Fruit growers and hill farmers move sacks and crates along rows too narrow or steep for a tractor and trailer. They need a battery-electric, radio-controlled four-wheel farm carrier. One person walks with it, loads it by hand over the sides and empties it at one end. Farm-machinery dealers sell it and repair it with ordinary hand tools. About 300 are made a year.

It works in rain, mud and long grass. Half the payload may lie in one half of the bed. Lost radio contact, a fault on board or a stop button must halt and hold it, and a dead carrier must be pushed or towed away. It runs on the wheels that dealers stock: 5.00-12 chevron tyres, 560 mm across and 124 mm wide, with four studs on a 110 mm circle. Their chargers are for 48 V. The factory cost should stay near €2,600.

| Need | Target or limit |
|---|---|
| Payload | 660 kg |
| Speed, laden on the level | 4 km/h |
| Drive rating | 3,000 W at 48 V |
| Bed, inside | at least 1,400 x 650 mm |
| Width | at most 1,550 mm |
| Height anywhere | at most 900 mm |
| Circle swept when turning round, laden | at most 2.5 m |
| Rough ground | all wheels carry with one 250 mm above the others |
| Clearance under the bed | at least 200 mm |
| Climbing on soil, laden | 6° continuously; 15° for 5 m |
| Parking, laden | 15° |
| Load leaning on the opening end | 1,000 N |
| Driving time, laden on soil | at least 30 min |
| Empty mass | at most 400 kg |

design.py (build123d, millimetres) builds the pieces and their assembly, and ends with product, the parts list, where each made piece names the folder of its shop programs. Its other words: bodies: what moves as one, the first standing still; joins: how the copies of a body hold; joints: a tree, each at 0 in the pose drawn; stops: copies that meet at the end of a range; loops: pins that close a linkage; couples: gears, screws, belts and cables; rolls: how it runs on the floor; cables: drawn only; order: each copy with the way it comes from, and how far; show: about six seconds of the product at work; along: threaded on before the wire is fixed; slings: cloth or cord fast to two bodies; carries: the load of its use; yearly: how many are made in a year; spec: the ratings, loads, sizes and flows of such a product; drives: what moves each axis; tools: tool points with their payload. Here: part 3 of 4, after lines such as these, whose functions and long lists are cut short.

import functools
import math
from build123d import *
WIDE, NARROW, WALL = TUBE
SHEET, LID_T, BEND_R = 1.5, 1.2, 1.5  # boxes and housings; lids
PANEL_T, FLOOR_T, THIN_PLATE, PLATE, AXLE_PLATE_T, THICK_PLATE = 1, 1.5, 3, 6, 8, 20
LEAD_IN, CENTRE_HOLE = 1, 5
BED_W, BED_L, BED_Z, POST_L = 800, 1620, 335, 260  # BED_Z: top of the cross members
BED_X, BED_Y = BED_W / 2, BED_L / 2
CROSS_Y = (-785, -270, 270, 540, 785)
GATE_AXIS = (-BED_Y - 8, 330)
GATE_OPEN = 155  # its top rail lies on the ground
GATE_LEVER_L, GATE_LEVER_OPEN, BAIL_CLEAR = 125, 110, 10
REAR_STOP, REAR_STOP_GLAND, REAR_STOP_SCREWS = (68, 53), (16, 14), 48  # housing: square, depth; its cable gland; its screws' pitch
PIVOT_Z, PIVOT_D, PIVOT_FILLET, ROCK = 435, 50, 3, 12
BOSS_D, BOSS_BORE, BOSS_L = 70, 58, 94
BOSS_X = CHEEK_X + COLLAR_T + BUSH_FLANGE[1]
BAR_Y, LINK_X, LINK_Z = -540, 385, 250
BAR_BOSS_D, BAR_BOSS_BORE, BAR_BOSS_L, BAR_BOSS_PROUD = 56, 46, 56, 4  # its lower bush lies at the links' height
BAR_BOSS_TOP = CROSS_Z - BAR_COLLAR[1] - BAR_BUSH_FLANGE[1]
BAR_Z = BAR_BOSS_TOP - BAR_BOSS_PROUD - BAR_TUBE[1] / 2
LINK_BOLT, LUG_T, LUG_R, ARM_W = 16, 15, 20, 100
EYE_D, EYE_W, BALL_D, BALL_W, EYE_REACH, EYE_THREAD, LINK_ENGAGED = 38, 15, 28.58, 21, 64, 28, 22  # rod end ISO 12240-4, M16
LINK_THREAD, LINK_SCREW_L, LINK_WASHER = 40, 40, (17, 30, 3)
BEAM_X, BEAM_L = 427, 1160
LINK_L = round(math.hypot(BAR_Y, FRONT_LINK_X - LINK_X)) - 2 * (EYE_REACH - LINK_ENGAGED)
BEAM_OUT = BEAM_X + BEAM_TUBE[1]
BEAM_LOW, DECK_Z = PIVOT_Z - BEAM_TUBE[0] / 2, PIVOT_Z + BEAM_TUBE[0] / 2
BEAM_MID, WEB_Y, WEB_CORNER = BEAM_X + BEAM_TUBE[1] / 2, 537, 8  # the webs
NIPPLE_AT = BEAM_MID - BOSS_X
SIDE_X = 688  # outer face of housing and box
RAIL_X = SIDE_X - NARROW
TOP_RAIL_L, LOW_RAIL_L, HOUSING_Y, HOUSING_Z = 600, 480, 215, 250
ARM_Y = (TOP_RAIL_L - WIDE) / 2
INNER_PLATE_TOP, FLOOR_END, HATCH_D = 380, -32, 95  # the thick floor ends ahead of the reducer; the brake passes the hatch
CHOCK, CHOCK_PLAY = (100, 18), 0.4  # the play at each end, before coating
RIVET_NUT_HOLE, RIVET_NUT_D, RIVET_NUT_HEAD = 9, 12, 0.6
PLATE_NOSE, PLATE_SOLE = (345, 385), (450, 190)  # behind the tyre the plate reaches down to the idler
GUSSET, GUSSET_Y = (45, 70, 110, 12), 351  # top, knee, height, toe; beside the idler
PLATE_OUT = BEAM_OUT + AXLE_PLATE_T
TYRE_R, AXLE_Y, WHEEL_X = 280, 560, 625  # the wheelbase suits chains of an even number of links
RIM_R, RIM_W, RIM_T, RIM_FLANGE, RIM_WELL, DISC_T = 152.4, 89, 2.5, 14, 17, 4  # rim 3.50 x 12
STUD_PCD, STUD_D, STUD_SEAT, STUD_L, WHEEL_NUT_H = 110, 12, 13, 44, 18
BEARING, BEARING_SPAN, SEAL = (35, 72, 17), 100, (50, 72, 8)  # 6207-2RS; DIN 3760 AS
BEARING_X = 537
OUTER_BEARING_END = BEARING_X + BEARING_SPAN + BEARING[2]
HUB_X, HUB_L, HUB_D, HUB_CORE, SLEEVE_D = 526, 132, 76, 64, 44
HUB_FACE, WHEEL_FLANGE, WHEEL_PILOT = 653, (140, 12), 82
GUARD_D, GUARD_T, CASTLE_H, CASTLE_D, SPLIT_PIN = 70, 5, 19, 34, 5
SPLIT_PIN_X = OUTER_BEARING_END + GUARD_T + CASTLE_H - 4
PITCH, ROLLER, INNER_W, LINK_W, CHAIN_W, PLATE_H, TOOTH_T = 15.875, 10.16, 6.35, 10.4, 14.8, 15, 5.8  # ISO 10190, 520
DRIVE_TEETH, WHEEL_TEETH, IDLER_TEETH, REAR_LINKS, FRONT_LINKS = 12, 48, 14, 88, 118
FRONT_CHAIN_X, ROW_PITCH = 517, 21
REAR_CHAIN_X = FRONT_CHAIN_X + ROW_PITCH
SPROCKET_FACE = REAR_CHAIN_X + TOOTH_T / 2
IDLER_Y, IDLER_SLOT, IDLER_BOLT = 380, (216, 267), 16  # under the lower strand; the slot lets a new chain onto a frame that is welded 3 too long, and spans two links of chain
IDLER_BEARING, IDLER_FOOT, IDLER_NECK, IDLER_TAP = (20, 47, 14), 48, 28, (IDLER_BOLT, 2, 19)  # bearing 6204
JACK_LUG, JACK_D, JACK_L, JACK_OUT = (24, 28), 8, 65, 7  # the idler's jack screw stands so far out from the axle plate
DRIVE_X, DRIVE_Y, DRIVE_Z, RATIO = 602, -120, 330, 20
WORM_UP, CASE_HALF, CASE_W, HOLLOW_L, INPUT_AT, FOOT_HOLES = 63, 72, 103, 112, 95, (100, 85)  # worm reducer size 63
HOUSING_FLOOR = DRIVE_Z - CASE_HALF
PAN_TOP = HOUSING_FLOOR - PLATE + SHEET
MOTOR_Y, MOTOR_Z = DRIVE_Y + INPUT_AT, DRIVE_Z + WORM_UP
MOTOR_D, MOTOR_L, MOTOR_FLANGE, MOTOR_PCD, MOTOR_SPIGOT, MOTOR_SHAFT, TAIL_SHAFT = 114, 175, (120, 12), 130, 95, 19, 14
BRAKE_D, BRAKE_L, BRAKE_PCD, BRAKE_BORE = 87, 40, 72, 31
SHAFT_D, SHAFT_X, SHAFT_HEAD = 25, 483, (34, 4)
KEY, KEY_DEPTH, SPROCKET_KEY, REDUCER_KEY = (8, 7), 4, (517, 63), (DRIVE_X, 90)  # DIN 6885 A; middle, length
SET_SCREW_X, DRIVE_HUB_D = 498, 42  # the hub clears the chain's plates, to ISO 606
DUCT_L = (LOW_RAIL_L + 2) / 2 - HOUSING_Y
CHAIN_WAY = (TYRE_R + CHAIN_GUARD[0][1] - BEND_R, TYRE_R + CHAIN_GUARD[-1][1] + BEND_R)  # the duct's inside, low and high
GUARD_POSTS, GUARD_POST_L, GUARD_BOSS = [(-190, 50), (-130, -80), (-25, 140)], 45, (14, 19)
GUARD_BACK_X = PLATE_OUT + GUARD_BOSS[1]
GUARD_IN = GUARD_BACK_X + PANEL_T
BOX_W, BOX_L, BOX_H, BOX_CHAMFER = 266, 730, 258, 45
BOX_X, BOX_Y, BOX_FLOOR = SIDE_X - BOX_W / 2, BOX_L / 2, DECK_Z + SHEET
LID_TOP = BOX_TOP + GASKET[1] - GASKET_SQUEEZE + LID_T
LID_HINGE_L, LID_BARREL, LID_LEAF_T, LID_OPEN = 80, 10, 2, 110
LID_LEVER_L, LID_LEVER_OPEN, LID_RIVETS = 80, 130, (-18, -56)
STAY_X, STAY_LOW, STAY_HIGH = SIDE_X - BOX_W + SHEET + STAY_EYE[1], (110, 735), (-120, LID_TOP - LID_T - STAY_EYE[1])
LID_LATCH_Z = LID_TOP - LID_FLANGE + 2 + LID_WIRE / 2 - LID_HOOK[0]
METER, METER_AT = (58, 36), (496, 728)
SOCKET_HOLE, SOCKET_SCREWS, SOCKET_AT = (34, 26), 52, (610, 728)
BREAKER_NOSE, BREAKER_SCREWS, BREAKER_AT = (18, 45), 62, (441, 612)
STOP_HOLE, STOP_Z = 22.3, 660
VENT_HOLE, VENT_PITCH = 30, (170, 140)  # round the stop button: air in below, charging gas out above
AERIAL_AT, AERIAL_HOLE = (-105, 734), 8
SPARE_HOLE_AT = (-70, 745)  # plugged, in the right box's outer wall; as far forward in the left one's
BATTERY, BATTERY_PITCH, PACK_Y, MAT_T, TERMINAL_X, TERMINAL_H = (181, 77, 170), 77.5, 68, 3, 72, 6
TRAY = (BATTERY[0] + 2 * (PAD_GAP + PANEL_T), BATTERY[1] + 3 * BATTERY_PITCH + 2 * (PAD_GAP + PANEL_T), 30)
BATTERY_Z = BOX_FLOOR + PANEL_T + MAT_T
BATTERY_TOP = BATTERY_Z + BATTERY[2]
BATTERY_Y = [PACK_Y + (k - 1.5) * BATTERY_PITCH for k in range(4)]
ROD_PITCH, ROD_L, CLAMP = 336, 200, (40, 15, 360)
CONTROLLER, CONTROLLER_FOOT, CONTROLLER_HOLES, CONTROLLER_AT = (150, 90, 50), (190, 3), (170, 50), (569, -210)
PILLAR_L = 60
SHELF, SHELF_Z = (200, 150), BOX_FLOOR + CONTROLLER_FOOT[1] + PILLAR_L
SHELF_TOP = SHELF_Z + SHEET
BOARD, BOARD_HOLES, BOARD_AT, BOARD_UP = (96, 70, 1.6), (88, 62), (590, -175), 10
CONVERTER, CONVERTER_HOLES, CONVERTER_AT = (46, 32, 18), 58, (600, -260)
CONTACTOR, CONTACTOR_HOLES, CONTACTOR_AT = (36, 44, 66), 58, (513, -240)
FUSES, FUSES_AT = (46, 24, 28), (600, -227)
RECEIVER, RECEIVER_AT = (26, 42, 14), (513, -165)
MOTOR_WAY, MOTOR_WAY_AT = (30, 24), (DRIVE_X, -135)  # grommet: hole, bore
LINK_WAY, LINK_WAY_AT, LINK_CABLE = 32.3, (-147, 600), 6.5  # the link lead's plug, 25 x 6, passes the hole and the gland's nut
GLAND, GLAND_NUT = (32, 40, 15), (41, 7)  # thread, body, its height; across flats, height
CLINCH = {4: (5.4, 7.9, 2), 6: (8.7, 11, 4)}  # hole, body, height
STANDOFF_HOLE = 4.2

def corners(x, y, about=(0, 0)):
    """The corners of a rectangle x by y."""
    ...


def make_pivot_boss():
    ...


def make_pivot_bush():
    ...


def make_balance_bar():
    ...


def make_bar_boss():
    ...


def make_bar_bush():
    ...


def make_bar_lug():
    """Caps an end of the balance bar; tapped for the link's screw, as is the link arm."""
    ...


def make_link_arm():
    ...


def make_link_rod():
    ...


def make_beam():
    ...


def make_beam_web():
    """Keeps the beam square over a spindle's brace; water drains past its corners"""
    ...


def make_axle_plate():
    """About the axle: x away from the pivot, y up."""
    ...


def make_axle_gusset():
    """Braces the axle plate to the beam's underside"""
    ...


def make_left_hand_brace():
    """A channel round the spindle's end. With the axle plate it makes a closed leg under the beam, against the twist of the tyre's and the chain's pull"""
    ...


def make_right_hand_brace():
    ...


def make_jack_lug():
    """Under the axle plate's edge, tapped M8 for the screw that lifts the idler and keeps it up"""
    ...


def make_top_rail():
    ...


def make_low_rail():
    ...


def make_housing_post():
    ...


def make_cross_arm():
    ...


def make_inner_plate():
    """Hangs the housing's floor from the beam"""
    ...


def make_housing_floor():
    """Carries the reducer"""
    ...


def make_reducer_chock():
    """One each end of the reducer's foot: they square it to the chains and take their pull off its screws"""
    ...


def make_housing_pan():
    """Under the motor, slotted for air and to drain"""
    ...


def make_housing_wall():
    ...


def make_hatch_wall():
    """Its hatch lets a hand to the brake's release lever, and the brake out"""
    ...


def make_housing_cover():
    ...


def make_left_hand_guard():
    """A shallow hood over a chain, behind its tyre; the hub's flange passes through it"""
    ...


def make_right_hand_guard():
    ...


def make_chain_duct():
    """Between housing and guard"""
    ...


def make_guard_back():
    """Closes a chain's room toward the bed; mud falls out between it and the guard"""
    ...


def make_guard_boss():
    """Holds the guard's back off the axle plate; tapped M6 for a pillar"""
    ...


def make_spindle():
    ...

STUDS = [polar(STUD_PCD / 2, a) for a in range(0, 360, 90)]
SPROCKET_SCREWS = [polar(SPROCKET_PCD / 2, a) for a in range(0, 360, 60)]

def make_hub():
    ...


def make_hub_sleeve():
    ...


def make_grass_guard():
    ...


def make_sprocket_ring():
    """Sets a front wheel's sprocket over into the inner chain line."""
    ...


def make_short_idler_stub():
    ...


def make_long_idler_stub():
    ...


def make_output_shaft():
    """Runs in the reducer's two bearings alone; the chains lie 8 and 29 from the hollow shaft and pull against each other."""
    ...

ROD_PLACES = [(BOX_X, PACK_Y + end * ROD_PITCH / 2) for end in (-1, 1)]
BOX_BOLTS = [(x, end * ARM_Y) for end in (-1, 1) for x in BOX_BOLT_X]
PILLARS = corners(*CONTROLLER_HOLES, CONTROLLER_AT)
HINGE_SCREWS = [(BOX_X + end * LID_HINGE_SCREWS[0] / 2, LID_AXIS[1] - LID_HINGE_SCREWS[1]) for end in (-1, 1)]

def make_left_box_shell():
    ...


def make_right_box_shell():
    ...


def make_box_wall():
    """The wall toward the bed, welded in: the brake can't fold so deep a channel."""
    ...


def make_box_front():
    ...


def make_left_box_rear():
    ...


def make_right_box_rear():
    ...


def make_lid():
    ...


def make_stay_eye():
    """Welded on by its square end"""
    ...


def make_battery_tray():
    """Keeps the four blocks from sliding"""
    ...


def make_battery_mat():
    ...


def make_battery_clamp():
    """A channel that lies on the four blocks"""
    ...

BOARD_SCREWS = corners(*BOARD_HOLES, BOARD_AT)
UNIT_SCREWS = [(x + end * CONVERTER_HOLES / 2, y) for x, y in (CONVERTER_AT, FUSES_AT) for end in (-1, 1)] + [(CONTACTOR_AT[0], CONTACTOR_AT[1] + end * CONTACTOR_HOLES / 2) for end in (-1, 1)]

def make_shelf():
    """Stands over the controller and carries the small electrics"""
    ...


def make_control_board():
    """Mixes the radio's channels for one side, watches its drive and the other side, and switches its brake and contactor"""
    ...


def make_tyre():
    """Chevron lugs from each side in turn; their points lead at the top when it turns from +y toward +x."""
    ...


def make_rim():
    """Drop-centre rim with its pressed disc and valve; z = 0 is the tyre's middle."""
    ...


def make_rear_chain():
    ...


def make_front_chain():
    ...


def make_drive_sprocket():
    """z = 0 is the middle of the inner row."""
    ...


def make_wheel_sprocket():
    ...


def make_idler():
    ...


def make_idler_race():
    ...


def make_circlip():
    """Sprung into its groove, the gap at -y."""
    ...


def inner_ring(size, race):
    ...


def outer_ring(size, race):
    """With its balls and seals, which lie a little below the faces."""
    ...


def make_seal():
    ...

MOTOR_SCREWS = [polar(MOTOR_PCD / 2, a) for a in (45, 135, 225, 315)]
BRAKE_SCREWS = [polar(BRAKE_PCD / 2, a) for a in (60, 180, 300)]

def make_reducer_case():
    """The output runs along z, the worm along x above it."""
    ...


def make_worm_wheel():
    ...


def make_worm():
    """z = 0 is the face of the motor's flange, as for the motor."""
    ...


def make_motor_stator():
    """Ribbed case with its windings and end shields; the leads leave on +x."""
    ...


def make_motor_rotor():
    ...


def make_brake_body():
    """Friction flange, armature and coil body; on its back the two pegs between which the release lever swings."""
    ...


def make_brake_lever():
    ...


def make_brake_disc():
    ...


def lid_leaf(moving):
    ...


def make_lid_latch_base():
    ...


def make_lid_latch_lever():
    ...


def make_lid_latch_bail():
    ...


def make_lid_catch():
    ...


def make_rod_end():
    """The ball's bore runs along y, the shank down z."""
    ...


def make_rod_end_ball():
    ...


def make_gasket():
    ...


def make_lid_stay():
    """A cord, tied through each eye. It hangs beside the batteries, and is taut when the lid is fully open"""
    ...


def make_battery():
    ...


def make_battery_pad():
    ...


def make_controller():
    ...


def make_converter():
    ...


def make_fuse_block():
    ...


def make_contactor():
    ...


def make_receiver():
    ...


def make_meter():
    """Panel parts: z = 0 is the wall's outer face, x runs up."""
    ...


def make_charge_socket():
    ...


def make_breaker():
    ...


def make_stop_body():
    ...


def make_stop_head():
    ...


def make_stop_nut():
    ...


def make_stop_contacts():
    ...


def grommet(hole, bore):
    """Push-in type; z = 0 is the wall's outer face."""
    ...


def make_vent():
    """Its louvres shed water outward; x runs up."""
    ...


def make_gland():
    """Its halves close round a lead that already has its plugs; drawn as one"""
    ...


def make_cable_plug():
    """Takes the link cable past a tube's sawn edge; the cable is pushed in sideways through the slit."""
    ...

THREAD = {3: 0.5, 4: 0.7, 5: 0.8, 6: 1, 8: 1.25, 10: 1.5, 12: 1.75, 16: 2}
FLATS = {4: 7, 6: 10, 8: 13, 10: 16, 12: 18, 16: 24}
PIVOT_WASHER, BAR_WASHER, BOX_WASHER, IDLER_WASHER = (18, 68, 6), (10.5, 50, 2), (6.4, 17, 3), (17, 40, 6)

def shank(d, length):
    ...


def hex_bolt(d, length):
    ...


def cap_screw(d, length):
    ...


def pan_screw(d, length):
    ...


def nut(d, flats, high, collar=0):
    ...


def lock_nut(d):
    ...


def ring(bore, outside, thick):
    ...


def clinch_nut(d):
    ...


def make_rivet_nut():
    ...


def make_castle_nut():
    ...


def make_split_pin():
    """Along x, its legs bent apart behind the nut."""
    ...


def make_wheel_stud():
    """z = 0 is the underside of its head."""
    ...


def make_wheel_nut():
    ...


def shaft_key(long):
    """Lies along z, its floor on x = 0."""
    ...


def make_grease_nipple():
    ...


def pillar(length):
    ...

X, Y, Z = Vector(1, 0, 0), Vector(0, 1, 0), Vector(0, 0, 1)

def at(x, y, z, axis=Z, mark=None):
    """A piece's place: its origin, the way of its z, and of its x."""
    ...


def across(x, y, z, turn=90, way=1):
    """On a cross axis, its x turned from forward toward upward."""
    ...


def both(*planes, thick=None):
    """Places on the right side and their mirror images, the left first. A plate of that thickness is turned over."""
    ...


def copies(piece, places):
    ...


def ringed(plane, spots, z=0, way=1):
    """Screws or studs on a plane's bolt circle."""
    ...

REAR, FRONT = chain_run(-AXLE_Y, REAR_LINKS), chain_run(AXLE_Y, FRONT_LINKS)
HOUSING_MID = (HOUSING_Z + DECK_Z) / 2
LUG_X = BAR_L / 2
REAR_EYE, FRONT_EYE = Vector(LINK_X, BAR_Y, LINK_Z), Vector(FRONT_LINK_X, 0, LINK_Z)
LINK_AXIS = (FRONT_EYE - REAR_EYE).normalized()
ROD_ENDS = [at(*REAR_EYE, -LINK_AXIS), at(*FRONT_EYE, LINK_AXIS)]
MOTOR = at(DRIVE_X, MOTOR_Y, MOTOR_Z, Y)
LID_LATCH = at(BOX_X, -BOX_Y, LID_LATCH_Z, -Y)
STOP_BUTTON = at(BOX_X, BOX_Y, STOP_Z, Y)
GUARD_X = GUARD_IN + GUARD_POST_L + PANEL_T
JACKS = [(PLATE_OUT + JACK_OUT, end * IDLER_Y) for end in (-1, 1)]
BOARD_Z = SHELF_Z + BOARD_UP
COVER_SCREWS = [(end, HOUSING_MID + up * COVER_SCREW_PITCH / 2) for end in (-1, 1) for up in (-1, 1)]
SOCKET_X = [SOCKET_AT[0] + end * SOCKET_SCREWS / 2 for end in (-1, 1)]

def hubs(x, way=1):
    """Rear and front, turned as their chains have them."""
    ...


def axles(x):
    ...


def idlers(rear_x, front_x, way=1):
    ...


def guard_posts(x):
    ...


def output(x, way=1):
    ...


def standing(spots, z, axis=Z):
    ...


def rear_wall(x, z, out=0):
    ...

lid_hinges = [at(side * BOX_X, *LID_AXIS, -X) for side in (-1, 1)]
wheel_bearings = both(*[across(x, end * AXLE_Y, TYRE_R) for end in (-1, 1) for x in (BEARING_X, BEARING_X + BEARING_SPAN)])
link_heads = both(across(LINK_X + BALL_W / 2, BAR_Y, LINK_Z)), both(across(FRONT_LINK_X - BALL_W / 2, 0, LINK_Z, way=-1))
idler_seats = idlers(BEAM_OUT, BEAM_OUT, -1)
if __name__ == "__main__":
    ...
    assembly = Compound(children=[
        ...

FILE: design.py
        *copies(make_balance_bar(), [at(0, BAR_Y, BAR_Z, X, Y)]),  # Balance bar
        *copies(make_bar_boss(), [at(0, BAR_Y, BAR_BOSS_TOP, -Z, -Y)]),  # Bar boss
        *copies(make_bar_bush(), [at(0, BAR_Y, BAR_BOSS_TOP, -Z), at(0, BAR_Y, BAR_BOSS_TOP - BAR_BOSS_L)]),  # Bar bush
        *copies(make_bar_lug(), both(across(LUG_X, BAR_Y, LINK_Z, 0), thick=LUG_T)),  # Bar lug
        *copies(ring(*LINK_WASHER), both(across(LUG_X + LUG_T, BAR_Y, LINK_Z), across(BEAM_X, 0, LINK_Z, way=-1))),  # Link washer
        *copies(cap_screw(LINK_BOLT, LINK_SCREW_L), link_heads[0]),  # Rear link screw
        *copies(cap_screw(LINK_BOLT, LINK_SCREW_L), link_heads[1]),  # Front link screw
        *copies(make_link_rod(), both(at(*(REAR_EYE + FRONT_EYE - LINK_AXIS * LINK_L) / 2, LINK_AXIS))),  # Link rod
        *copies(make_rod_end(), both(*ROD_ENDS)),  # Rod end
        *copies(make_rod_end_ball(), both(at(*REAR_EYE, -Y), at(*FRONT_EYE, Y))),  # Rod end ball
        *copies(nut(16, 24, 8), both(*[eye.offset(-EYE_REACH - 8) for eye in ROD_ENDS])),  # Jam nut
        *copies(make_beam(), both(at(BEAM_MID, 0, PIVOT_Z, Y))),  # Beam
        *copies(make_beam_web(), both(*[at(BEAM_MID, end * (WEB_Y - THIN_PLATE / 2), PIVOT_Z, Y * end) for end in (-1, 1)])),  # Beam web
        *copies(make_pivot_boss(), both(across(BOSS_X, 0, PIVOT_Z, 270))),  # Pivot boss
        *copies(make_pivot_bush(), both(across(BOSS_X, 0, PIVOT_Z), across(BOSS_X + BOSS_L, 0, PIVOT_Z, way=-1))),  # Pivot bush
        *copies(make_grease_nipple(), [*both(at(BOSS_X + NIPPLE_AT, 0, PIVOT_Z - BOSS_D / 2, -Z)), at(0, BAR_Y - BAR_BOSS_D / 2, BAR_Z, -Y)]),  # Grease nipple
        *copies(make_link_arm(), both(across(BEAM_X, 0, LINK_Z, 0), thick=LUG_T)),  # Link arm
        *copies(make_axle_plate(), both(across(PLATE_OUT, -AXLE_Y, TYRE_R, 180, -1), across(BEAM_OUT, AXLE_Y, TYRE_R, 0), thick=AXLE_PLATE_T)),  # Axle plate
        *copies(make_spindle(), both(*axles(PLATE_OUT))),  # Spindle
        *copies(make_axle_gusset(), both(*[at(BEAM_OUT, end * GUSSET_Y + PLATE / 2, BEAM_LOW, -Y, -X) for end in (-1, 1)], thick=PLATE)),  # Axle gusset
        *copies(make_left_hand_brace(), [at(side * BEAM_X, side * AXLE_Y, BEAM_LOW, X * side, Y * side) for side in (-1, 1)]),  # Left hand brace
        *copies(make_right_hand_brace(), [at(side * BEAM_X, -side * AXLE_Y, BEAM_LOW, X * side, Y * side) for side in (-1, 1)]),  # Right hand brace
        *copies(make_jack_lug(), both(*standing(JACKS, PLATE_SOLE[1], -Z))),  # Jack lug
        *copies(make_guard_boss(), both(*guard_posts(PLATE_OUT))),  # Guard boss
        *copies(make_inner_plate(), both(across(BEAM_OUT, 0, HOUSING_FLOOR - PLATE, 0), thick=SHEET)),  # Inner plate
        *copies(make_guard_back(), both(across(GUARD_IN, -AXLE_Y, TYRE_R, 180, -1), across(GUARD_BACK_X, AXLE_Y, TYRE_R, 0), thick=PANEL_T)),  # Guard back
        *copies(make_chain_duct(), both(*[at(GUARD_X, end * (HOUSING_Y + DUCT_L / 2), sum(CHAIN_WAY) / 2, -X) for end in (-1, 1)])),  # Chain duct
        *copies(make_housing_floor(), both(at(DRIVE_X, DRIVE_Y, HOUSING_FLOOR - PLATE), thick=PLATE)),  # Housing floor
        *copies(make_housing_wall(), both(at(DRIVE_X, SHEET - HOUSING_Y, MOTOR_Z, -Y, X), thick=SHEET)),  # Housing wall
        *copies(make_hatch_wall(), both(at(DRIVE_X, HOUSING_Y, MOTOR_Z, -Y, X), thick=SHEET)),  # Hatch wall
        *copies(grommet(HATCH_D, 0), both(at(DRIVE_X, HOUSING_Y, MOTOR_Z, Y))),  # Hatch plug
        *copies(make_housing_pan(), both(at(DRIVE_X, DRIVE_Y, PAN_TOP - SHEET), thick=SHEET)),  # Housing pan
        *copies(make_reducer_chock(), both(*[at(DRIVE_X, DRIVE_Y + end * (CASE_HALF + CHOCK_PLAY), HOUSING_FLOOR, Y * end, X * -end) for end in (-1, 1)], thick=PLATE)),  # Reducer chock
        *copies(make_low_rail(), both(at(RAIL_X + NARROW / 2, 0, HOUSING_Z + WIDE / 2, Y))),  # Low rail
        *copies(make_top_rail(), both(at(RAIL_X + NARROW / 2, 0, DECK_Z - WIDE / 2, Y))),  # Top rail
        *copies(make_housing_post(), both(*[at(RAIL_X + NARROW / 2, end * (HOUSING_Y - WIDE / 2), HOUSING_MID, Z, Y * end) for end in (-1, 1)])),  # Housing post
        *copies(make_cross_arm(), [at(side * (BEAM_OUT + RAIL_X) / 2, end * ARM_Y, DECK_Z - NARROW / 2, X * side, Y * side) for side in (-1, 1) for end in (-1, 1)]),  # Cross arm
        *copies(make_housing_cover(), both(at(SIDE_X + PANEL_T, 0, HOUSING_MID, -X, Y))),  # Housing cover
        *copies(make_rivet_nut(), both(*[at(RAIL_X + NARROW / 2, end * HOUSING_Y, z, Y * end) for end, z in COVER_SCREWS])),  # Rivet nut
        *copies(pan_screw(6, 16), both(*[at(RAIL_X + NARROW / 2, end * (HOUSING_Y + RIVET_NUT_HEAD + PANEL_T), z, Y * end) for end, z in COVER_SCREWS])),  # Cover screw
        *copies(make_reducer_case(), both(across(DRIVE_X, DRIVE_Y, DRIVE_Z, 0), thick=0)),  # Reducer case
        *copies(make_worm_wheel(), both(output(DRIVE_X))),  # Reducer wheel
        *copies(make_worm(), both(MOTOR)),  # Reducer worm
        *copies(hex_bolt(8, 20), both(*standing(corners(*FOOT_HOLES[::-1], (DRIVE_X, DRIVE_Y)), HOUSING_FLOOR - PLATE, -Z))),  # Reducer screw
        *copies(make_motor_stator(), both(MOTOR)),  # Motor stator
        *copies(make_motor_rotor(), both(MOTOR)),  # Motor rotor
        *copies(cap_screw(8, 25), both(*ringed(MOTOR, MOTOR_SCREWS, MOTOR_FLANGE[1]))),  # Motor screw
        *copies(make_brake_body(), both(MOTOR.offset(MOTOR_L))),  # Brake body
        *copies(make_brake_disc(), both(MOTOR.offset(MOTOR_L))),  # Brake disc
        *copies(cap_screw(4, 50), both(*ringed(MOTOR, BRAKE_SCREWS, MOTOR_L + BRAKE_L))),  # Brake screw
        *copies(make_brake_lever(), both(MOTOR.offset(MOTOR_L))),  # Brake lever
        *copies(make_output_shaft(), both(output(SHAFT_X))),  # Output shaft
        *copies(shaft_key(REDUCER_KEY[1]), both(across(REDUCER_KEY[0], DRIVE_Y, DRIVE_Z + SHAFT_D / 2 - KEY_DEPTH))),  # Key
        *copies(shaft_key(SPROCKET_KEY[1]), both(across(SPROCKET_KEY[0], DRIVE_Y, DRIVE_Z + SHAFT_D / 2 - KEY_DEPTH))),  # Sprocket key
        *copies(make_drive_sprocket(), both(output(FRONT_CHAIN_X))),  # Drive sprocket
        *copies(shank(6, 10), both(at(SET_SCREW_X, DRIVE_Y, DRIVE_Z + SHAFT_D / 2 - KEY_DEPTH + KEY[1] + 10))),  # Set screw
        *copies(make_rear_chain(), both(across(REAR_CHAIN_X, DRIVE_Y, DRIVE_Z, 0), thick=0)),  # Rear chain
        *copies(make_front_chain(), both(across(FRONT_CHAIN_X, DRIVE_Y, DRIVE_Z, 0), thick=0)),  # Front chain
        *copies(make_idler(), both(*idlers(REAR_CHAIN_X, FRONT_CHAIN_X))),  # Idler
        *copies(make_idler_race(), both(*idlers(REAR_CHAIN_X, FRONT_CHAIN_X))),  # Idler race
        *copies(make_long_idler_stub(), both(idlers(PLATE_OUT, PLATE_OUT)[0])),  # Long idler stub
        *copies(make_short_idler_stub(), both(idlers(PLATE_OUT, PLATE_OUT)[1])),  # Short idler stub
        *copies(make_circlip(), both(*idlers(REAR_CHAIN_X + IDLER_BEARING[2] / 2, FRONT_CHAIN_X + IDLER_BEARING[2] / 2))),  # Idler circlip
        *copies(hex_bolt(IDLER_BOLT, 30), both(idler_seats[0].offset(IDLER_WASHER[2]))),  # Rear idler bolt
        *copies(hex_bolt(IDLER_BOLT, 30), both(idler_seats[1].offset(IDLER_WASHER[2]))),  # Front idler bolt
        *copies(ring(*IDLER_WASHER), both(*idler_seats)),  # Idler washer
        *copies(hex_bolt(JACK_D, JACK_L), both(*[at(*spot, run[0] - IDLER_FOOT / 2 - JACK_L, -Z, Y) for spot, run in zip(JACKS, (REAR, FRONT))])),  # Jack screw
        *copies(nut(JACK_D, FLATS[JACK_D], 4), both(*standing(JACKS, PLATE_SOLE[1] - AXLE_PLATE_T, -Z))),  # Jack nut
        *copies(pillar(GUARD_POST_L), both(*guard_posts(GUARD_IN))),  # Guard pillar
        *copies(make_left_hand_guard(), [at(side * GUARD_X, -side * AXLE_Y, TYRE_R, X * -side, Y * -side) for side in (-1, 1)]),  # Left hand guard
        *copies(make_right_hand_guard(), [at(side * GUARD_X, side * AXLE_Y, TYRE_R, X * -side, Y * -side) for side in (-1, 1)]),  # Right hand guard
        *copies(pan_screw(6, 12), both(*guard_posts(GUARD_X))),  # Guard screw
        *copies(make_hub(), both(*hubs(HUB_X))),  # Hub
        *copies(inner_ring(BEARING, 47), wheel_bearings),  # Wheel bearing inner ring
        *copies(outer_ring(BEARING, 47), wheel_bearings),  # Wheel bearing outer ring
        *copies(make_hub_sleeve(), both(*axles(BEARING_X + BEARING[2]))),  # Hub sleeve
        *copies(make_seal(), both(*axles(HUB_X + LEAD_IN))),  # Hub seal
        *copies(make_grass_guard(), both(*axles(OUTER_BEARING_END))),  # Grass guard
        *copies(make_castle_nut(), both(*axles(OUTER_BEARING_END + GUARD_T))),  # Castle nut
        *copies(make_split_pin(), both(*axles(SPLIT_PIN_X))),  # Split pin
        *copies(make_sprocket_ring(), both(hubs(SPROCKET_FACE - ROW_PITCH)[1])),  # Sprocket ring
        *copies(make_wheel_sprocket(), both(hubs(REAR_CHAIN_X)[0], hubs(FRONT_CHAIN_X)[1])),  # Wheel sprocket
        *copies(hex_bolt(8, 20), both(*ringed(hubs(REAR_CHAIN_X)[0], SPROCKET_SCREWS, -TOOTH_T / 2, -1))),  # Rear sprocket screw
        *copies(hex_bolt(8, 40), both(*ringed(hubs(FRONT_CHAIN_X)[1], SPROCKET_SCREWS, -TOOTH_T / 2, -1))),  # Front sprocket screw
        *copies(make_wheel_stud(), both(*[p for hub in hubs(HUB_FACE) for p in ringed(hub, STUDS, -WHEEL_FLANGE[1])])),  # Wheel stud
        *copies(make_wheel_nut(), both(*[p for hub in hubs(HUB_FACE) for p in ringed(hub, STUDS, DISC_T)])),  # Wheel nut
        *copies(make_rim(), both(*hubs(WHEEL_X))),  # Rim
        *copies(make_tyre(), [across(side * WHEEL_X, end * AXLE_Y, TYRE_R, 270) for side in (-1, 1) for end in (-1, 1)]),  # Tyre
        *copies(make_left_box_shell(), [at(-BOX_X, 0, DECK_Z)]),  # Left box shell
        *copies(make_right_box_shell(), [at(BOX_X, 0, DECK_Z)]),  # Right box shell

        *copies(make_box_wall(), both(across(SIDE_X - BOX_W, 0, DECK_Z, 0), thick=SHEET)),  # Box wall
        *copies(make_left_box_rear(), [at(-BOX_X, -BOX_Y, DECK_Z, Y, -X)]),  # Left box rear
        *copies(make_right_box_rear(), [at(BOX_X, -BOX_Y, DECK_Z, Y, -X)]),  # Right box rear
        *copies(make_box_front(), [at(side * BOX_X, BOX_Y, DECK_Z, -Y, X) for side in (-1, 1)]),  # Box front
        *copies(ring(*BOX_WASHER), both(*standing(BOX_BOLTS, BOX_FLOOR))),  # Box washer
        *copies(pan_screw(6, 16), both(*standing(BOX_BOLTS, BOX_FLOOR + BOX_WASHER[2]))),  # Box screw
        *copies(make_rivet_nut(), both(*standing(BOX_BOLTS, DECK_Z))),  # Box nut
        *copies(clinch_nut(6), both(*standing(ROD_PLACES + PILLARS, DECK_Z, -Z))),  # Floor nut
        *copies(make_lid(), both(at(BOX_X, 0, LID_TOP, -Z))),  # Lid
        *copies(make_gasket(), both(at(BOX_X, 0, LID_TOP - LID_T, -Z))),  # Lid gasket
        *copies(make_stay_eye(), both(at(STAY_X, STAY_LOW[0] - THIN_PLATE / 2, STAY_LOW[1], Y, -X), across(STAY_X - THIN_PLATE / 2, *STAY_HIGH))),  # Stay eye
        *copies(make_lid_stay(), [at(side * STAY_X, 0, 0) for side in (-1, 1)]),  # Lid stay
        *copies(lid_leaf(False), lid_hinges),  # Lid hinge fixed leaf
        *copies(lid_leaf(True), lid_hinges),  # Lid hinge moving leaf
        *copies(pan_screw(4, 8), both(*[at(x, BOX_Y + LID_LEAF_T, z, Y) for x, z in HINGE_SCREWS])),  # Hinge screw
        *copies(clinch_nut(4), both(*[at(x, BOX_Y - SHEET, z, -Y) for x, z in HINGE_SCREWS])),  # Hinge nut
        *copies(make_lid_latch_base(), both(LID_LATCH)),  # Lid latch base
        *copies(make_lid_latch_lever(), both(LID_LATCH)),  # Lid latch lever
        *copies(make_lid_latch_bail(), both(LID_LATCH)),  # Lid latch bail
        *copies(make_lid_catch(), both(LID_LATCH)),  # Lid catch
        *copies(pan_screw(4, 8), both(*[rear_wall(BOX_X, LID_LATCH_Z + up, 2) for up in LID_RIVETS])),  # Latch screw
        *copies(clinch_nut(4), both(*[at(BOX_X, SHEET - BOX_Y, LID_LATCH_Z + up, Y) for up in LID_RIVETS])),  # Latch nut
        *copies(make_meter(), both(rear_wall(*METER_AT))),  # Battery meter
        *copies(make_charge_socket(), both(rear_wall(*SOCKET_AT))),  # Charging socket
        *copies(pan_screw(4, 10), both(*[rear_wall(x, SOCKET_AT[1], 2) for x in SOCKET_X])),  # Socket screw
        *copies(lock_nut(4), both(*[at(x, SHEET - BOX_Y, SOCKET_AT[1], Y) for x in SOCKET_X])),  # Socket nut
        *copies(make_breaker(), both(rear_wall(*BREAKER_AT))),  # Breaker
        *copies(pan_screw(4, 8), both(*[rear_wall(BREAKER_AT[0], BREAKER_AT[1] + end * BREAKER_SCREWS / 2) for end in (-1, 1)])),  # Breaker screw
        *copies(make_stop_body(), both(STOP_BUTTON)),  # Stop button body
        *copies(make_stop_head(), both(STOP_BUTTON)),  # Stop button head
        *copies(make_stop_nut(), both(STOP_BUTTON.offset(-SHEET - 6))),  # Stop button nut
        *copies(make_stop_contacts(), both(STOP_BUTTON)),  # Stop button contacts
        *copies(grommet(*MOTOR_WAY), both(at(*MOTOR_WAY_AT, BOX_FLOOR))),  # Motor grommet
        *copies(make_gland(), both(across(SIDE_X - BOX_W, *LINK_WAY_AT, way=-1))),  # Link gland
        *copies(nut(GLAND[0], *GLAND_NUT), both(across(SIDE_X - BOX_W + SHEET, *LINK_WAY_AT))),  # Gland nut
        *copies(make_cable_plug(), [at(side * BED_X, CROSS_Y[1], BED_Z - NARROW / 2, X * side, Y * side) for side in (-1, 1)]),  # Cable plug
        *copies(make_vent(), both(*[at(x, BOX_Y, z, Y) for x, z in corners(*VENT_PITCH, (BOX_X, STOP_Z))])),  # Vent
        *copies(grommet(AERIAL_HOLE, 3), [across(SIDE_X - BOX_W, *AERIAL_AT, way=-1)]),  # Aerial grommet
        *copies(grommet(AERIAL_HOLE, 0), [across(BOX_W - SIDE_X, *AERIAL_AT)]),  # Blind grommet
        *copies(grommet(AERIAL_HOLE, 0), [at(side * SIDE_X, side * SPARE_HOLE_AT[0], SPARE_HOLE_AT[1], X * side) for side in (-1, 1)]),  # Wall plug
        *copies(make_battery_tray(), both(at(BOX_X, PACK_Y, BOX_FLOOR))),  # Battery tray
        *copies(make_battery_mat(), both(at(BOX_X, PACK_Y, BOX_FLOOR + PANEL_T))),  # Battery mat
        *copies(make_battery_pad(), both(at(BOX_X, PACK_Y, BOX_FLOOR + TRAY[2], -Z))),  # Battery pad
        *copies(make_battery(), both(*[at(BOX_X, y, BATTERY_Z) for y in BATTERY_Y])),  # Battery
        *copies(make_battery_clamp(), both(at(BOX_X, PACK_Y, BATTERY_TOP))),  # Battery clamp
        *copies(shank(6, ROD_L), both(*standing(ROD_PLACES, DECK_Z - CLINCH[6][2] - 2 + ROD_L))),  # Clamp rod
        *copies(lock_nut(6), both(*standing(ROD_PLACES, BATTERY_TOP + SHEET))),  # Clamp nut
        *copies(make_controller(), both(at(*CONTROLLER_AT, BOX_FLOOR))),  # Motor controller
        *copies(pillar(PILLAR_L), both(*standing(PILLARS, SHELF_Z - PILLAR_L))),  # Pillar
        *copies(make_shelf(), both(at(*CONTROLLER_AT, SHELF_Z), thick=SHEET)),  # Shelf
        *copies(pan_screw(6, 12), both(*standing(PILLARS, SHELF_TOP))),  # Shelf screw
        *copies(ring(3, STANDOFF_HOLE, BOARD_UP), both(*standing(BOARD_SCREWS, SHELF_Z))),  # Board standoff
        *copies(make_control_board(), [at(side * BOARD_AT[0], BOARD_AT[1], BOARD_Z) for side in (-1, 1)]),  # Control board
        *copies(pan_screw(3, 8), both(*standing(BOARD_SCREWS, BOARD_Z + BOARD[2]))),  # Board screw
        *copies(clinch_nut(4), both(*standing(UNIT_SCREWS, SHELF_Z, -Z))),  # Shelf nut
        *copies(make_converter(), both(at(*CONVERTER_AT, SHELF_TOP))),  # Converter
        *copies(make_fuse_block(), both(at(*FUSES_AT, SHELF_TOP))),  # Fuse block
        *copies(make_contactor(), both(at(*CONTACTOR_AT, SHELF_TOP, Z, Y))),  # Contactor
        *copies(pan_screw(4, 8), both(*standing(UNIT_SCREWS, SHELF_TOP + 2))),  # Unit screw
        *copies(make_receiver(), [at(*RECEIVER_AT, SHELF_TOP)]),  # Receiver
    ])


# ======== The product

GREY = "#a2a49d paint"
S235, S355, DC01, BRONZE, FREE_CUTTING = "mild steel S235", "structural steel S355", "steel DC01", "phosphor bronze", "free-cutting steel 11SMnPb30"
ALLOY, IRON = "alloy steel 42CrMo4", "ductile iron"
RATED_TORQUE, PEAK_TORQUE = 80, 233  # N m at a reducer's output
SIDES = ((0, "left", -1), (1, "right", 1))


def made(material, finish, *names):
    return {name: {"folder": name.lower().replace(" ", "_"), "material": material, "finish": finish} for name in names}


def unit(name, material, finish, grams, **more):
    return {"bought": name, "material": material, "finish": finish, "grams": grams, **more}


def thread(d, start, end, male=False, pitch=None):
    return {"male": male, "d": d, "pitch": pitch or THREAD[d], "from": list(start), "to": list(end)}


def tapped(d, spots, low, high):
    return [thread(d, (x, y, high), (x, y, low)) for x, y, *_ in map(tuple, spots)]


def one(name, *numbers):
    return [f"{name}-{n}" for n in numbers]


def of(side, count, *names):
    """One side's copies of pieces that each side has so many of; likewise one wheel's."""
    return [f"{name}-{side * count + n + 1}" for name in names for n in range(count)]


def pairs(how, these, those):
    return [[a, b, how] for a in these for b in those]


def locked(screws, threads):
    """Each screw goes into its thread with medium thread locker."""
    return [[a, b, "glue"] for a, b in zip(screws, threads)]


WHEEL = "wheel 5.00-12, chevron tyre 6 ply with inner tube on steel disc rim 3.50 x 12, 4 x 110, 350 kg"
REDUCER = "worm gearbox reducer size 63, 20:1, hollow output 25, input 19, square flange PCD 130, foot tapped M8 on 100 x 85"
BRUSHLESS = "brushless motor 48 V 1500 W, 3000 rpm, 4.8 N m, 14.4 N m peak, with Hall sensors, thermistor and tail shaft"
BRAKE = "spring-applied brake 6 N m, 24 V 20 W, bore 14, 87 x 40, flange, with latching hand release and its switch"
IDLER = "idler sprocket for 520 chain, 14 teeth, on a sealed ball bearing 6204, bore 20, 14 wide"
ROD_END = "rod end ISO 12240-4 SI 16, female M16, PTFE-lined"
BALL_BEARING = "ball bearing 6207-2RS, 35 x 72 x 17"
GATE_HINGE, LID_HINGE = "weld-on dropside hinge 100 x 15", "lid hinge 80 x 10, one leaf to weld and one to screw"
DROPSIDE_LATCH, TOGGLE = "weld-on dropside toggle latch 210 with hook, 3000 N", "toggle latch 125 x 36 with catch, wire bail, for padlock, 1600 N"
BREAKER = "DC circuit breaker switch 63 A 80 V, one pole, panel mount"
STOP = "emergency stop mushroom switch for a 22 mm hole, latching, 2 NC, 10 A"
REAR_STATION = "emergency stop mushroom switch in a sealed surface housing 68 x 68 x 53, latching, 2 NC, 10 A, with cable gland and two M4 inserts in its back"

pieces = {
    **made(S235, GREY, "Cross member", "Side rail", "Front rail", "Gate rail", "Post", "Latch plate", "Latch packer", "Stop hood", "Guard boss", "Low rail", "Top rail", "Housing post", "Cross arm", "Inner plate", "Beam web", "Stay eye", "Bed floor"),
    **made(S355, GREY, "Cradle tube", "Bar member", "Housing floor", "Reducer chock", "Cheek", "Pivot stub", "Stop stub", "Bar pin", "Balance bar", "Bar boss", "Bar lug", "Beam", "Pivot boss", "Link arm", "Axle plate", "Spindle",
           "Axle gusset", "Left hand brace", "Right hand brace", "Jack lug", "Tow eye"),
    **made(DC01, GREY, "Side panel", "Front panel", "Gate panel", "Housing wall", "Hatch wall", "Housing pan", "Housing cover", "Left hand guard", "Right hand guard", "Guard back", "Chain duct", "Rail cap"),
    **made(DC01, GREY, "Left box shell", "Right box shell", "Box wall", "Left box rear", "Right box rear", "Box front", "Lid", "Battery tray", "Battery clamp"),
    **made("galvanised steel DX51D", "zinc steel", "Shelf"),
    **made(BRONZE, "bronze", "Pivot bush", "Bar bush"),
    **made(FREE_CUTTING, "zinc steel", "Long idler stub", "Short idler stub"),
    **made(FREE_CUTTING, "black paint", "Grass guard"),
    **made(S235, "zinc steel", "Hub sleeve", "Sprocket ring", "Link rod"),
    **made(ALLOY, "blackened steel", "Output shaft"),
    **made(IRON, "black paint", "Hub"),
    **made("rubber EPDM", "black rubber", "Battery mat"),
    **made("FR4", "green", "Control board"),
    "Tyre": unit(WHEEL, "rubber NR", "black rubber", 5600),
    "Rim": unit(WHEEL, DC01, "black paint", 4400),
    "Wheel stud": unit("knurled wheel stud M12 x 1.5 x 44, grade 10.9", "steel", "zinc steel", 45, threads=[thread(STUD_D, (0, 0, WHEEL_FLANGE[1]), (0, 0, STUD_L), True, 1.5)]),
    "Wheel nut": unit("flanged wheel nut M12 x 1.5, 19 across flats", "steel", "chrome", 30, threads=[thread(STUD_D, (0, 0, 0), (0, 0, WHEEL_NUT_H), pitch=1.5)]),
    "Castle nut": unit("castle nut DIN979 M24 x 1.5", "steel", "brass", 80, threads=[thread(24, (0, 0, 0), (0, 0, CASTLE_H - 8), pitch=1.5)]),
    "Split pin": unit("split pin ISO1234 5 x 45, legs opened", "mild steel", "zinc steel", 7, set=True),
    "Wheel bearing inner ring": unit(BALL_BEARING, "bearing steel", "steel", 90),
    "Wheel bearing outer ring": unit(BALL_BEARING, "bearing steel", "steel", 200),
    "Hub seal": unit("rotary shaft seal 50 x 72 x 8, type AS, nbr", "rubber NBR", "black rubber", 37),
    "Rear chain": unit(f"roller chain 520, 15.875 x 6.35, 26.5 kN, {REAR_LINKS} pitches", "steel", "grey steel", 1260),
    "Front chain": unit(f"roller chain 520, 15.875 x 6.35, 26.5 kN, {FRONT_LINKS} pitches", "steel", "grey steel", 1690),
    "Drive sprocket": unit("double simplex sprocket for 520 chain, 12 hardened teeth, bore 25, keyway 8", "steel C45", "steel", 610, threads=[thread(6, (DRIVE_HUB_D / 2, 0, SET_SCREW_X - FRONT_CHAIN_X), (SHAFT_D / 2 + 3.3, 0, SET_SCREW_X - FRONT_CHAIN_X))]),
    "Wheel sprocket": unit("plate sprocket for 520 chain, 48 teeth, bore 84, six holes on 102", "steel C45", "steel", 1250),
    "Idler": unit(IDLER, "steel C45", "steel", 190),
    "Idler race": unit(IDLER, "bearing steel", "steel", 35),
    "Idler circlip": unit("shaft circlip DIN 471 20 x 1.2, groove 19 x 1.3", "spring steel", "blackened spring steel", 1.3, flexible=True),
    "Idler washer": unit("thick washer DIN7349 M16, 40 x 6", "zinc steel", "zinc steel", 48),
    "Key": unit("round-ended shaft key DIN 6885, 8 x 7 x 90", "steel C45", "bright steel", 39),
    "Sprocket key": unit("round-ended shaft key DIN 6885, 8 x 7 x 63", "steel C45", "bright steel", 27),
    "Reducer case": unit(REDUCER, "aluminium A380", "#4a6fa5 paint", 3500, threads=[thread(8, (x, -CASE_HALF, z), (x, 18 - CASE_HALF, z)) for x, z in corners(*FOOT_HOLES)]
                         + [thread(8, (INPUT_AT, WORM_UP + s.X, s.Y), (INPUT_AT - MOTOR_FLANGE[1], WORM_UP + s.X, s.Y)) for s in MOTOR_SCREWS]),
    "Reducer wheel": unit(REDUCER, "bronze on steel", "bronze", 1900),
    "Reducer worm": unit(REDUCER, "case-hardening steel 16MnCr5", "steel", 800),
    "Motor stator": unit(BRUSHLESS, "aluminium", "aluminium", 4200, threads=tapped(4, BRAKE_SCREWS, MOTOR_L - 13, MOTOR_L)),
    "Motor rotor": unit(BRUSHLESS, "steel", "steel", 2300),
    "Brake body": unit(BRAKE, S235, "zinc steel", 950),
    "Brake lever": unit(BRAKE, S235, "red paint", 55),
    "Brake disc": unit(BRAKE, "steel hub, aluminium disc with linings", "black linings", 100),
    "Rod end": unit(ROD_END, "zinc steel", "zinc steel", 157, threads=tapped(16, [(0, 0)], -EYE_REACH, EYE_THREAD - EYE_REACH)),
    "Rod end ball": unit(ROD_END, "bearing steel", "chrome", 53),
    "Link washer": unit("through-hardened washer ISO7089 M16, 300 HV", "steel C45", "zinc steel", 11),
    "Buffer": unit("rubber buffer 50 x 20, type E, M10", "rubber NR", "black rubber", 75, threads=tapped(10, [(0, 0)], 0, 11)),
    "Grease nipple": unit("long-shank grease nipple M6 x 1, 64 long, head to DIN 71412", "zinc steel", "zinc steel", 20, threads=[thread(6, (0, 0, -5.5), (0, 0, 0), True)]),
    "Gate hinge fixed leaf": unit(GATE_HINGE, S235, GREY, 140),
    "Gate hinge moving leaf": unit(GATE_HINGE, S235, GREY, 100),
    "Lid hinge fixed leaf": unit(LID_HINGE, S235, GREY, 75),
    "Lid hinge moving leaf": unit(LID_HINGE, S235, GREY, 25),
    "Gate latch base": unit(DROPSIDE_LATCH, S235, GREY, 40),
    "Gate latch lever": unit(DROPSIDE_LATCH, S235, GREY, 140),
    "Gate latch bail": unit(DROPSIDE_LATCH, S235, GREY, 100),
    "Gate latch hook": unit("weld-on hook for dropside toggle latch", S235, GREY, 20),
    "Gate pad": unit("self-adhesive rubber buffer pad 30 x 18 x 8, EPDM, 50 Shore A", "rubber EPDM", "black rubber", 5),
    "Lid latch base": unit(TOGGLE, "zinc steel", "zinc steel", 31),
    "Lid latch lever": unit(TOGGLE, "zinc steel", "zinc steel", 45),
    "Lid latch bail": unit(TOGGLE, "zinc steel", "zinc steel", 14),
    "Lid catch": unit("weld-on catch for toggle latch, 16 wide", S235, GREY, 7),
    "Lid gasket": unit("self-adhesive EPDM foam sealing strip 12 x 6", "foam", "black foam", 30),
    "Lid stay": unit("braided polyester cord 3 mm, 2 kN", "polyester cord", "black plastic", 4),
    "Battery pad": unit("self-adhesive EPDM foam strip 20 x 4", "foam", "black foam", 10),
    "Vent": unit("snap-in louvred vent, 30 mm hole", "PA6", "black plastic", 3),
    "Cable plug": unit("ribbed tube end plug 50 x 25 x 1.5 with a slit cable hole", "PE", "black plastic", 6),
    "Link gland": unit("split cable gland M32 x 1.5 for leads with plugs, insert 6 to 7 mm, IP54", "PA6", "black plastic", 25, threads=[thread(GLAND[0], (0, 0, 0), (0, 0, -11), True, 1.5)]),
    "Gland nut": unit("cable gland lock nut M32 x 1.5", "PA6", "black plastic", 5, threads=[thread(GLAND[0], (0, 0, 0), (0, 0, GLAND_NUT[1]), pitch=1.5)]),
    "Fuse block": unit("blade fuse block 58 V, two separate ways, with fuses of 5 A and 10 A", "PA6 V0", "black plastic", 35),
    "Battery": unit("sealed lead-acid battery 12 V 20 Ah, 181 x 77 x 170", "ABS", "#2c3a34 plastic", 6200),
    "Motor controller": unit("brushless motor controller 48 V 60 A peak, 120 A in the phases, four-quadrant, Hall and thermistor inputs, low-voltage cut-off, ready and tacho outputs", "aluminium", "aluminium", 850),
    "Converter": unit("DC-DC converter 48 V to 24 V 3 A, potted, short-circuit proof", "aluminium", "black paint", 60),
    "Contactor": unit("DC contactor 100 A 48 V, coil 24 V 8 W", "PA6-GF30 V0", "black plastic", 300),
    "Receiver": unit("radio receiver 2.4 GHz 5 V, 6 channels, with failsafe", "ABS", "black plastic", 15),
    "Battery meter": unit("snap-in battery meter 48 V, 62 x 40, sealed front", "ABS", "black plastic", 30),
    "Charging socket": unit("charging socket 48 V 10 A with cap", "PA6 V0", "black plastic", 25),
    "Breaker": unit(BREAKER, "PA6 V0", "#2a3358 plastic", 110, threads=tapped(4, [(-BREAKER_SCREWS / 2, 0), (BREAKER_SCREWS / 2, 0)], -SHEET - 9, -SHEET)),
    "Stop button body": unit(STOP, "pa6", "black plastic", 14, threads=[thread(22, (0, 0, -13), (0, 0, -0.5), True, 1.5)]),
    "Stop button head": unit(STOP, "pa6", "red plastic", 9),
    "Stop button nut": unit(STOP, "pa6", "grey plastic", 4, threads=[thread(22, (0, 0, 0), (0, 0, 6), pitch=1.5)]),
    "Stop button contacts": unit(STOP, "pa6", "grey plastic", 28),
    "Rear stop case": unit(REAR_STATION, "ABS", "yellow plastic", 170, threads=tapped(4, [(0, -REAR_STOP_SCREWS / 2), (0, REAR_STOP_SCREWS / 2)], -REAR_STOP[1], 9 - REAR_STOP[1])),
    "Rear stop head": unit(REAR_STATION, "pa6", "red plastic", 9),
    **{name: unit(f"push-in rubber grommet, {hole} mm hole, bore {bore}, for 1.5 mm sheet", "rubber", "black rubber", hole / 8, flexible=True)
       for name, (hole, bore) in (("Motor grommet", MOTOR_WAY), ("Aerial grommet", (AERIAL_HOLE, 3)))},
    **{name: unit(f"push-in rubber blanking plug, {hole} mm hole, for 1.5 mm sheet", "rubber", f"{colour} rubber", grams, flexible=True)
       for name, hole, colour, grams in (("Blind grommet", AERIAL_HOLE, "black", 1), ("Wall plug", AERIAL_HOLE, "grey", 1), ("Hatch plug", HATCH_D, "black", 50))},
    **dict.fromkeys(("Rivet nut", "Box nut"), unit("steel rivet nut M6 x 11.6, thin head, for a 9 mm hole", "zinc steel", "zinc steel", 3.4, threads=tapped(6, [(0, 0)], -11, -4.5))),
    "Box washer": unit("thick washer DIN7349 M6, 17 x 3", "zinc steel", "zinc steel", 5),
    **{name: unit(f"steel hexagon spacer pillar M6, {long} long, male and female", "zinc steel", "zinc steel", round(0.67 * long), threads=[thread(6, (0, 0, 0), (0, 0, -10), True), *tapped(6, [(0, 0)], long - 14, long)])
       for name, long in (("Pillar", PILLAR_L), ("Guard pillar", GUARD_POST_L))},
    "Pivot washer": unit("plate washer DIN1052 M16, 68 x 6", "zinc steel", "zinc steel", 159),
    "Bar washer": unit("penny washer M10 x 50", "zinc steel", "zinc steel", 29),
    **{name: {"bought": size} for size, names in {
        "ISO4017 M8x20": ["Reducer screw", "Rear sprocket screw"], "ISO4017 M8x40": ["Front sprocket screw"], "ISO4017 M8x65": ["Jack screw"], "ISO4762 M10x12": ["Buffer screw"], "ISO4017 M10x20": ["Bar screw"],
        "ISO4017 M16x30": ["Pivot screw", "Rear idler bolt", "Front idler bolt"], "ISO4762 M4x50": ["Brake screw"], "ISO4762 M8x25": ["Motor screw"],
        "ISO4762 M16x40": ["Rear link screw", "Front link screw"], "ISO7380 M6x12": ["Shelf screw", "Guard screw"], "ISO7380 M6x16": ["Cover screw", "Box screw"], "ISO7045 M3x8": ["Board screw"],
        "ISO7045 M4x8": ["Breaker screw", "Unit screw", "Latch screw", "Hinge screw"], "ISO7045 M4x10": ["Socket screw", "Rear stop screw"], "ISO4026 M6x10": ["Set screw"], "ROD M6x200": ["Clamp rod"], "ISO4035 M16": ["Jam nut"],
        "ISO10511 M4": ["Socket nut"], "ISO7040 M6": ["Clamp nut"], "ISO4035 M8": ["Jack nut"],
        "CLINCH M4": ["Shelf nut", "Latch nut", "Hinge nut"], "CLINCH M6": ["Floor nut"], "STANDOFF M3x10": ["Board standoff"]}.items() for name in names},
}


def put(names, way=Z, travel=80, **more):
    return {"put": names, "from": list(way), "travel": travel, **more}


def group(name, *steps):
    return {"group": name, "steps": list(steps)}


# ---- Bed, gate and balance bar. All welds are MIG: fillets round tubes and pins, stitches on sheet; the battery boxes' seams are welded tight.
# Every weldment is coated before its bushes, bearings, rivet nuts, seals and electrics go in.
CROSSES, GATE_POSTS, FRONT_POSTS = one("Cross member", 1, 2, 3, 4, 5) + ["Bar member-1", "Cradle tube-1"], one("Post", 15, 16, 17, 18), one("Post", 13, 14)
bodies = {
    "bed": ["Bed floor-1"],
    "gate": GATE_POSTS + of(0, 2, "Gate rail", "Latch plate", "Latch packer", "Gate pad", "Gate hinge moving leaf", "Gate latch base") + ["Gate panel-1"],
    "balance bar": ["Balance bar-1", "Bar boss-1", "Grease nipple-3"] + of(0, 2, "Bar bush", "Bar lug", "Rear link screw") + [copy for name in ("Rod end ball", "Link washer") for copy in one(name, 1, 3)],
}
joins = (pairs("weld", CROSSES, one("Side rail", 1, 3) + ["Bed floor-1"]) + pairs("weld", ["Bed floor-1"], one("Side rail", 1, 3) + ["Front rail-1"]) + pairs("press", ["Cross member-2"], of(0, 2, "Cable plug"))
         + pairs("weld", ["Front rail-1"], ["Cross member-5"]) + pairs("weld", ["Bar pin-1"], ["Bar member-1"]) + pairs("weld", of(0, 2, "Front rail"), FRONT_POSTS + ["Front panel-1"])
         + pairs("weld", ["Front rail-1"], one("Side rail", 1, 3)) + pairs("weld", ["Front rail-2"], one("Side rail", 2, 4)) + pairs("weld", of(0, 2, "Gate rail"), GATE_POSTS + ["Gate panel-1"])
         + pairs("weld", ["Tow eye-1"], ["Cross member-5", "Front rail-1"]) + pairs("weld", of(0, 2, "Gate hinge fixed leaf"), ["Cross member-1"]) + pairs("weld", of(0, 2, "Gate hinge moving leaf"), ["Gate rail-1"])
         + pairs("weld", ["Balance bar-1"], ["Bar boss-1"] + of(0, 2, "Bar lug")) + pairs("press", ["Bar boss-1"], of(0, 2, "Bar bush")) + locked(["Bar screw-1"], ["Bar pin-1"]))
joints = [
    {"name": "balance", "type": "hinge", "on": "bed", "moves": "balance bar", "at": [0, BAR_Y, BAR_Z], "axis": [0, 0, 1], "range": [-5.7, 5.7]},
    {"name": "tailgate", "type": "hinge", "on": "bed", "moves": "gate", "at": [0, *GATE_AXIS], "axis": [1, 0, 0], "range": [0, GATE_OPEN], "holds_by": "hand",
     "after": {f"{hand} gate {part}": GATE_LEVER_OPEN + more for _, hand, _ in SIDES for part, more in (("lever", 0), ("bail", BAIL_CLEAR))}},
]
stops = [{"joint": "tailgate", "at": 0, "between": ["Gate pad-1", "Post-1"]}]
loops, couples, drives, wheels, slings = [], [], [], [], []
order = [
    {"put": CROSSES}, put(["Bar pin-1"], -Z), put(["Bed floor-1"]), put(one("Side rail", 1, 3)), put(["Front rail-1"]), put(["Tow eye-1"], Y), put(of(0, 14, "Post")), put(one("Side rail", 2, 4)), put(["Front rail-2"]),
    put(of(0, 8, "Rail cap")[::2], -Y), put(of(0, 8, "Rail cap")[1::2], Y), put(["Front panel-1"], Z, 400), put(of(0, 2, "Side panel"), Z, 400),
    *[step for k, hand, s in SIDES for step in (group(f"{hand} cheek", {"put": of(k, 1, "Cheek")}, put(of(k, 1, "Pivot stub"), X * s), put(of(k, 2, "Stop stub"), X * s)), put([f"@{hand} cheek"], X * s), put(of(k, 1, "Stop hood"), X * s))],
    group("gate", {"put": ["Gate rail-1"]}, put(GATE_POSTS), put(["Gate rail-2"]), put(["Gate panel-1"], Y), put(of(0, 2, "Latch packer"), -Y), put(of(0, 2, "Latch plate"), -Y),
          *[put(of(k, 1, "Gate hinge fixed leaf", "Gate hinge moving leaf"), -Y) for k in (0, 1)]),
    put(["@gate"], -Y), put(of(0, 2, "Gate latch hook"), -Y),
    *[{"put": of(k, 1, "Gate latch base", "Gate latch lever", "Gate latch bail"), "path": [[0, 0, 8], [0, -80, 0]]} for k in (0, 1)],
    put(["Gate pad-1"], -X), put(["Gate pad-2"], X),  # stuck on after coating
    group("balance bar", {"put": ["Balance bar-1"]}, put(["Bar boss-1"]), put(["Bar lug-1"], -X), put(["Bar lug-2"], X), put(["Bar bush-1"]), put(["Bar bush-2"], -Z), put(["Grease nipple-3"], -Y)),
    put(["@balance bar"], -Z), put(["Bar washer-1"], -Z), put(["Bar screw-1"], -Z), put(of(0, 4, "Buffer")), put(of(0, 4, "Buffer screw"), -Z), put(["Cable plug-1"], -X), put(["Cable plug-2"], X),
    put(of(0, 2, "Rear stop case", "Rear stop head"), -Y), put(of(0, 4, "Rear stop screw"), Y),
]


def latch_joints(name, on, frame, pivot, eye, swing):
    """A toggle latch's lever, which stays shut past its dead centre, and the bail that hangs in it. The lever opens only as the bail turns back in it."""
    return [{"name": f"{name} lever", "type": "hinge", "on": on, "moves": f"{name} lever", "at": list((frame * Pos(pivot[0], 0, pivot[1])).position), "axis": [-1, 0, 0], "range": [0, swing], "holds_by": "hand",
             "after": {f"{name} bail": swing + BAIL_CLEAR}},
            {"name": f"{name} bail", "type": "hinge", "on": f"{name} lever", "moves": f"{name} bail", "at": list((frame * Pos(eye[0], 0, eye[1])).position), "axis": [1, 0, 0], "slack": True}]


def spin(name, on, point, axis=X):
    return {"name": name, "type": "hinge", "on": on, "moves": name, "at": list(point), "axis": list(axis)}
